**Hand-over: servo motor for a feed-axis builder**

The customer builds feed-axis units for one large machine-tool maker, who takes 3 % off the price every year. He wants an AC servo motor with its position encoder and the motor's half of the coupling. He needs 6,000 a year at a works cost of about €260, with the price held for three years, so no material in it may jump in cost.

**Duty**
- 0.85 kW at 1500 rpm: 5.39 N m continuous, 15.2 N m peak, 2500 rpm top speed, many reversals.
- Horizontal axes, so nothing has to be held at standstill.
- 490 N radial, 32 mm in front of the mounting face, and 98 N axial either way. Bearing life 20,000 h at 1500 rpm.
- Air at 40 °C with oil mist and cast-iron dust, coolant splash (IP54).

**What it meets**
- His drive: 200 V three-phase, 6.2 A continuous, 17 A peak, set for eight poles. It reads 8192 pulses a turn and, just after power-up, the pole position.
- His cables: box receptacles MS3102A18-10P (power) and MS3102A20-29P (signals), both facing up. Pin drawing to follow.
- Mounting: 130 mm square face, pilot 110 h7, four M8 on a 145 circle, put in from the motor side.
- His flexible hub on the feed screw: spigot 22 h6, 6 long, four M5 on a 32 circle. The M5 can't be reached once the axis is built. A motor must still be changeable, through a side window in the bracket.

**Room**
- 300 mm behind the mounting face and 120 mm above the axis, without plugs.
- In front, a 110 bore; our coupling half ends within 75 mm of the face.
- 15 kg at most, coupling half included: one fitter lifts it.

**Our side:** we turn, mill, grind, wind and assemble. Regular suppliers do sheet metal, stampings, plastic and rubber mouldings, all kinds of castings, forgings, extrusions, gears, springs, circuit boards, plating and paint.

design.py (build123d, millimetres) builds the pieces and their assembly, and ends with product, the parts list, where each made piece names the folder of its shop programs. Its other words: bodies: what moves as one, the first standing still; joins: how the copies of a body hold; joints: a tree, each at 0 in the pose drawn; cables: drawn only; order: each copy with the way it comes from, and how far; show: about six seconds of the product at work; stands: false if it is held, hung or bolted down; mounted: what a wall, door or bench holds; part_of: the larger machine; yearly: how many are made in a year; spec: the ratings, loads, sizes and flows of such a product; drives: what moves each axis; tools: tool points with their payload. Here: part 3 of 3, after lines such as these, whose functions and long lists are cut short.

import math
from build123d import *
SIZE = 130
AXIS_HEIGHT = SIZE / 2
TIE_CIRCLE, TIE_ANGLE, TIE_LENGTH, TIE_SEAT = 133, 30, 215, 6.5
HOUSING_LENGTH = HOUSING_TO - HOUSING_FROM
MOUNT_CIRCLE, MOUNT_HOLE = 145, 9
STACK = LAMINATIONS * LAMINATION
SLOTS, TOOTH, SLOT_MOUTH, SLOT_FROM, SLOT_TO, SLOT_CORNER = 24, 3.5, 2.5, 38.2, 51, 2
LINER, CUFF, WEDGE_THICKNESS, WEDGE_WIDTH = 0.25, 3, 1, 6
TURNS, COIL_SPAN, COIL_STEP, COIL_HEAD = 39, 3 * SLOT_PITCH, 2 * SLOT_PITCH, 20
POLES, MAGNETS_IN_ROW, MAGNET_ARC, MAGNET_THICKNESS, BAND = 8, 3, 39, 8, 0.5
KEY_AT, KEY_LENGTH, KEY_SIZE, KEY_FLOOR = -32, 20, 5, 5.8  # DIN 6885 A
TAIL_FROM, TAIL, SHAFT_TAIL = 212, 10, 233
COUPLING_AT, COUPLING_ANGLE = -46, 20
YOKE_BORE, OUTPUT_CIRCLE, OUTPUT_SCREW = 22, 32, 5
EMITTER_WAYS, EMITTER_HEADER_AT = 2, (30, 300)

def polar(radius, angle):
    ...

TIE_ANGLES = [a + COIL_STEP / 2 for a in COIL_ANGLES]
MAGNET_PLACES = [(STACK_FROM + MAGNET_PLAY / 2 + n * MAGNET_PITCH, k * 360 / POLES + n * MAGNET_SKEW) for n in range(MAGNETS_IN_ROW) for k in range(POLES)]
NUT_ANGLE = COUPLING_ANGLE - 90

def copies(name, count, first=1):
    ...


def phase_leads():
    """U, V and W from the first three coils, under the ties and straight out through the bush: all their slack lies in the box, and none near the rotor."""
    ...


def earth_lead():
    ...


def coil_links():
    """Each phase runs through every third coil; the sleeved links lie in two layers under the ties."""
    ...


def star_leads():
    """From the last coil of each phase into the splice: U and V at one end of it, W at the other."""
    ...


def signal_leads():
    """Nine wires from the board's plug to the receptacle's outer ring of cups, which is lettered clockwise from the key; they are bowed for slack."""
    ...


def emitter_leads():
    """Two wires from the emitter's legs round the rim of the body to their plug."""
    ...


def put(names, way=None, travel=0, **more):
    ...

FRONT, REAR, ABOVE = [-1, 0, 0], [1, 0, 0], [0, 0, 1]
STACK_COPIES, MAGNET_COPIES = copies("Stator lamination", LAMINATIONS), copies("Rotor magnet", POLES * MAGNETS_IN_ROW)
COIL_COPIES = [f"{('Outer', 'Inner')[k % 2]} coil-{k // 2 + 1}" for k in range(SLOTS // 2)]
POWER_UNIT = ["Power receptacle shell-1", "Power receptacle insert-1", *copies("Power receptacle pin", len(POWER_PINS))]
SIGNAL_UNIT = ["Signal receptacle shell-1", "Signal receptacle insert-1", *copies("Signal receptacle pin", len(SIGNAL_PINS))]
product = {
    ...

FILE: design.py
    "tools": [{"on": "Coupling hub-1", "at": [KEY_AT, 0, AXIS_HEIGHT], "payload_kg": 50}],
    # Rails, both from the drive in its cabinet, which also holds the fuses, the contactor and the stop circuit:
    #   200 V three-phase, 6.2 A rated, 17 A peak: power receptacle A, B, C (23 A), leads of 1.25 mm2, four coils a phase, star splice
    #   earth: power receptacle D, lead of 1.25 mm2, tag on bare metal of the housing; the signal cable's screen reaches the frame through a screw of the board
    #   5 V, 0.12 A: signal receptacle H and G, two of nine wires, encoder board; A, B and Z, after U, V and W at power-up, go back as three pairs
    #   emitter, up to 35 mA from the board, which holds its light steady: two wires. There is no brake and no fan.
    "cables": [
        *phase_leads(),
        earth_lead(),
        *coil_links(),
        *star_leads(),
        *signal_leads(),
        *emitter_leads(),
    ],
    "order": [
        {"group": "stator", "steps": [
            put(STACK_COPIES[0]),
            *[put(name, REAR, 2) for name in STACK_COPIES[1:]],
            put(copies("Slot liner", SLOTS), REAR, STACK + 2 * CUFF),
            put(COIL_COPIES[0::2], in_place="wound"),
            put("Phase separator-1", FRONT, COIL_HEAD + 5),
            put("Phase separator-2", REAR, COIL_HEAD + 5),
            put(COIL_COPIES[1::2], in_place="wound"),
            put(copies("Slot wedge", SLOTS), REAR, STACK + 2 * COIL_HEAD),
            put("Star splice-1", REAR, 10),
            put(copies("Head wrap", 2), in_place="wound"),
            *[put(copies(name, len(TIE_ANGLES)), in_place="tied") for name in ("Head tie", "Lead tie")]]},
        {"group": "rotor", "steps": [
            put("Shaft-1"),
            *[put(name, REAR, SHAFT_TAIL) for name in ("Balance ring-1", "Rotor core-1", "Balance ring-2")],
            *[put(name, [0, *polar(1, angle + MAGNET_ARC / 2)], 20) for name, (_, angle) in zip(MAGNET_COPIES, MAGNET_PLACES)],
            put("Rotor band-1", in_place="wound"),
            put(["Rear bearing inner-1", "Rear bearing outer-1"], REAR, 60),
            put("Rear circlip-1", REAR, 50)]},
        {"group": "front end", "steps": [
            put("Front bracket-1"),
            put("O-ring-1", REAR, 10),
            put(["Front bearing inner-1", "Front bearing outer-1"], REAR, 30),
            put("Bearing retainer-1", REAR, 15),
            put(copies("Bonded seal", 2), FRONT, 10),
            put(copies("Retainer screw", 2), FRONT, 30),
            put("@rotor", REAR, 90),  # pressed home while a sleeve through the seal's seat backs the inner ring
            put("Front circlip-1", FRONT, 70)]},
        {"group": "rear end", "steps": [put("Rear bracket-1"), put("O-ring-2", FRONT, 25), put("Wave washer-1", FRONT, 25)]},
        {"group": "encoder spindle", "steps": [put("Encoder hub-1"), put("Code disc-1", REAR, 15)]},
        {"group": "encoder board", "steps": [
            put("Encoder board-1"),
            put("Photodiode array-1", FRONT, 5),
            put(["Signal header-1", "Emitter header-1"], REAR, 5)]},
        {"group": "encoder", "steps": [
            put("Encoder body-1"),
            put(copies("Board dowel", 2), REAR, 10),
            put(["Encoder bearing inner-2", "Encoder bearing outer-2"], FRONT, 15),
            put("Encoder spring-1", FRONT, 15),
            put(["Encoder bearing inner-1", "Encoder bearing outer-1"], FRONT, 15),
            put("Emitter-1", FRONT, 15),
            put("@encoder spindle", REAR, 25),
            put("Encoder circlip-1", FRONT, 10),
            put("@encoder board", REAR, 10),
            put(copies("Board screw", 3), REAR, 10),
            put("Emitter plug-1", [0, *polar(1, EMITTER_HEADER_AT[1])], 8),
            put("Flexure-1", FRONT, 10),
            put(copies("Flexure screw", 2), FRONT, 10)]},
        {"group": "yoke", "steps": [put("Coupling yoke-1"), put(copies("Coupling dowel", 2), REAR, 15)]},
        put("Housing-1"),
        put("@stator", REAR, HOUSING_LENGTH),
        put(["Stator screw-1", "Lead bush-1"], ABOVE, 12),
        # the power leads are wired while the housing is still open and empty
        *[put(name, ABOVE, 15) for name in ("Earth tag-1", "Earth washer-1", "Earth screw-1")],
        *[put(name, ABOVE, 25) for name in ("Box gasket-1", "Connector box-1", "Power gasket-1", POWER_UNIT, copies("Sealing ring", 4))],
        put(copies("Box screw", 4), ABOVE, 50),
        put("@front end", FRONT, SHAFT_TAIL),
        put("@rear end", REAR, 60),
        put(copies("Tie bolt", 4), FRONT, TIE_LENGTH + 10),
        put("@encoder", REAR, 50),
        put(copies("Flexure screw", 2, 3), REAR, 50),
        # Phasing: direct current from U to V locks the rotor. A through socket turns the hub to the edge of the U signal and holds it while
        # a key through the socket tightens the screw; the flexure's slots then trim what is left
        put("Encoder screw-1", REAR, 40),
        *[put(name, ABOVE, 30) for name in ("Signal gasket-1", SIGNAL_UNIT, copies("Sealing ring", 4, 5), copies("Receptacle screw", 4))],
        put("Signal plug-1", path=[[0, 0, 8], [25, 0, 0]]),
        *[put(name, REAR, 20) for name in ("Cover gasket-1", "Encoder cover-1", copies("Cover screw", 4))],
        put("Shaft seal-1", FRONT, 60),
        put(["Label-1", "Heat sign-1"], ABOVE, 10),
        put("Key-1", [0, *polar(1, COUPLING_ANGLE)], 10),
        *[put(name, FRONT, 45) for name in ("Coupling hub-1", "Shaft nut-1")],
        put("Nut screw-1", [0, *polar(1, NUT_ANGLE)], 10),
        put("@yoke", FRONT, 20),
        *[put(copies(name, 2), REAR, 21) for name in ("Coupling washer", "Coupling bolt")],
        *[put(name, [0, *polar(1, COUPLING_ANGLE + a)], 15) for name, a in zip(copies("Yoke screw", 2), (-90, 90))],
    ],
    "show": [
        {"move": {"shaft": 720}, "seconds": 1.4},
        {"move": {"shaft": 900}, "seconds": 1.5, "steady": True},
        {"move": {"shaft": 990}, "seconds": 0.6},
        {"move": {"shaft": 1080}, "seconds": 0.6},
        {"move": {"shaft": 0}, "seconds": 1.9},
    ],
    "stands": False,
    "mounted": ["Front bracket-1"],
    "part_of": "machine tool feed axis",
    "spec": {
        "grams": 13600,  # 13 kg for the motor, and an estimate of 0.6 kg for the coupling half
        "size": [None, SIZE, None],
        "mates": [["Front bracket-1", f"PCD {MOUNT_CIRCLE}"], ["Coupling yoke-1", f"PCD {OUTPUT_CIRCLE}"]],
        "volts": 200,
        "watts": 850,
        "loads": [
            {"on": "Coupling hub-1", "newtons": 490, "way": [0, 0, -1], "at": [KEY_AT, 0, AXIS_HEIGHT]},
            {"on": "Coupling hub-1", "newtons": 98, "way": [1, 0, 0], "at": [COUPLING_AT, 0, AXIS_HEIGHT]},
            {"joint": "shaft", "newton_metres": 15.2},
        ],
    },
}
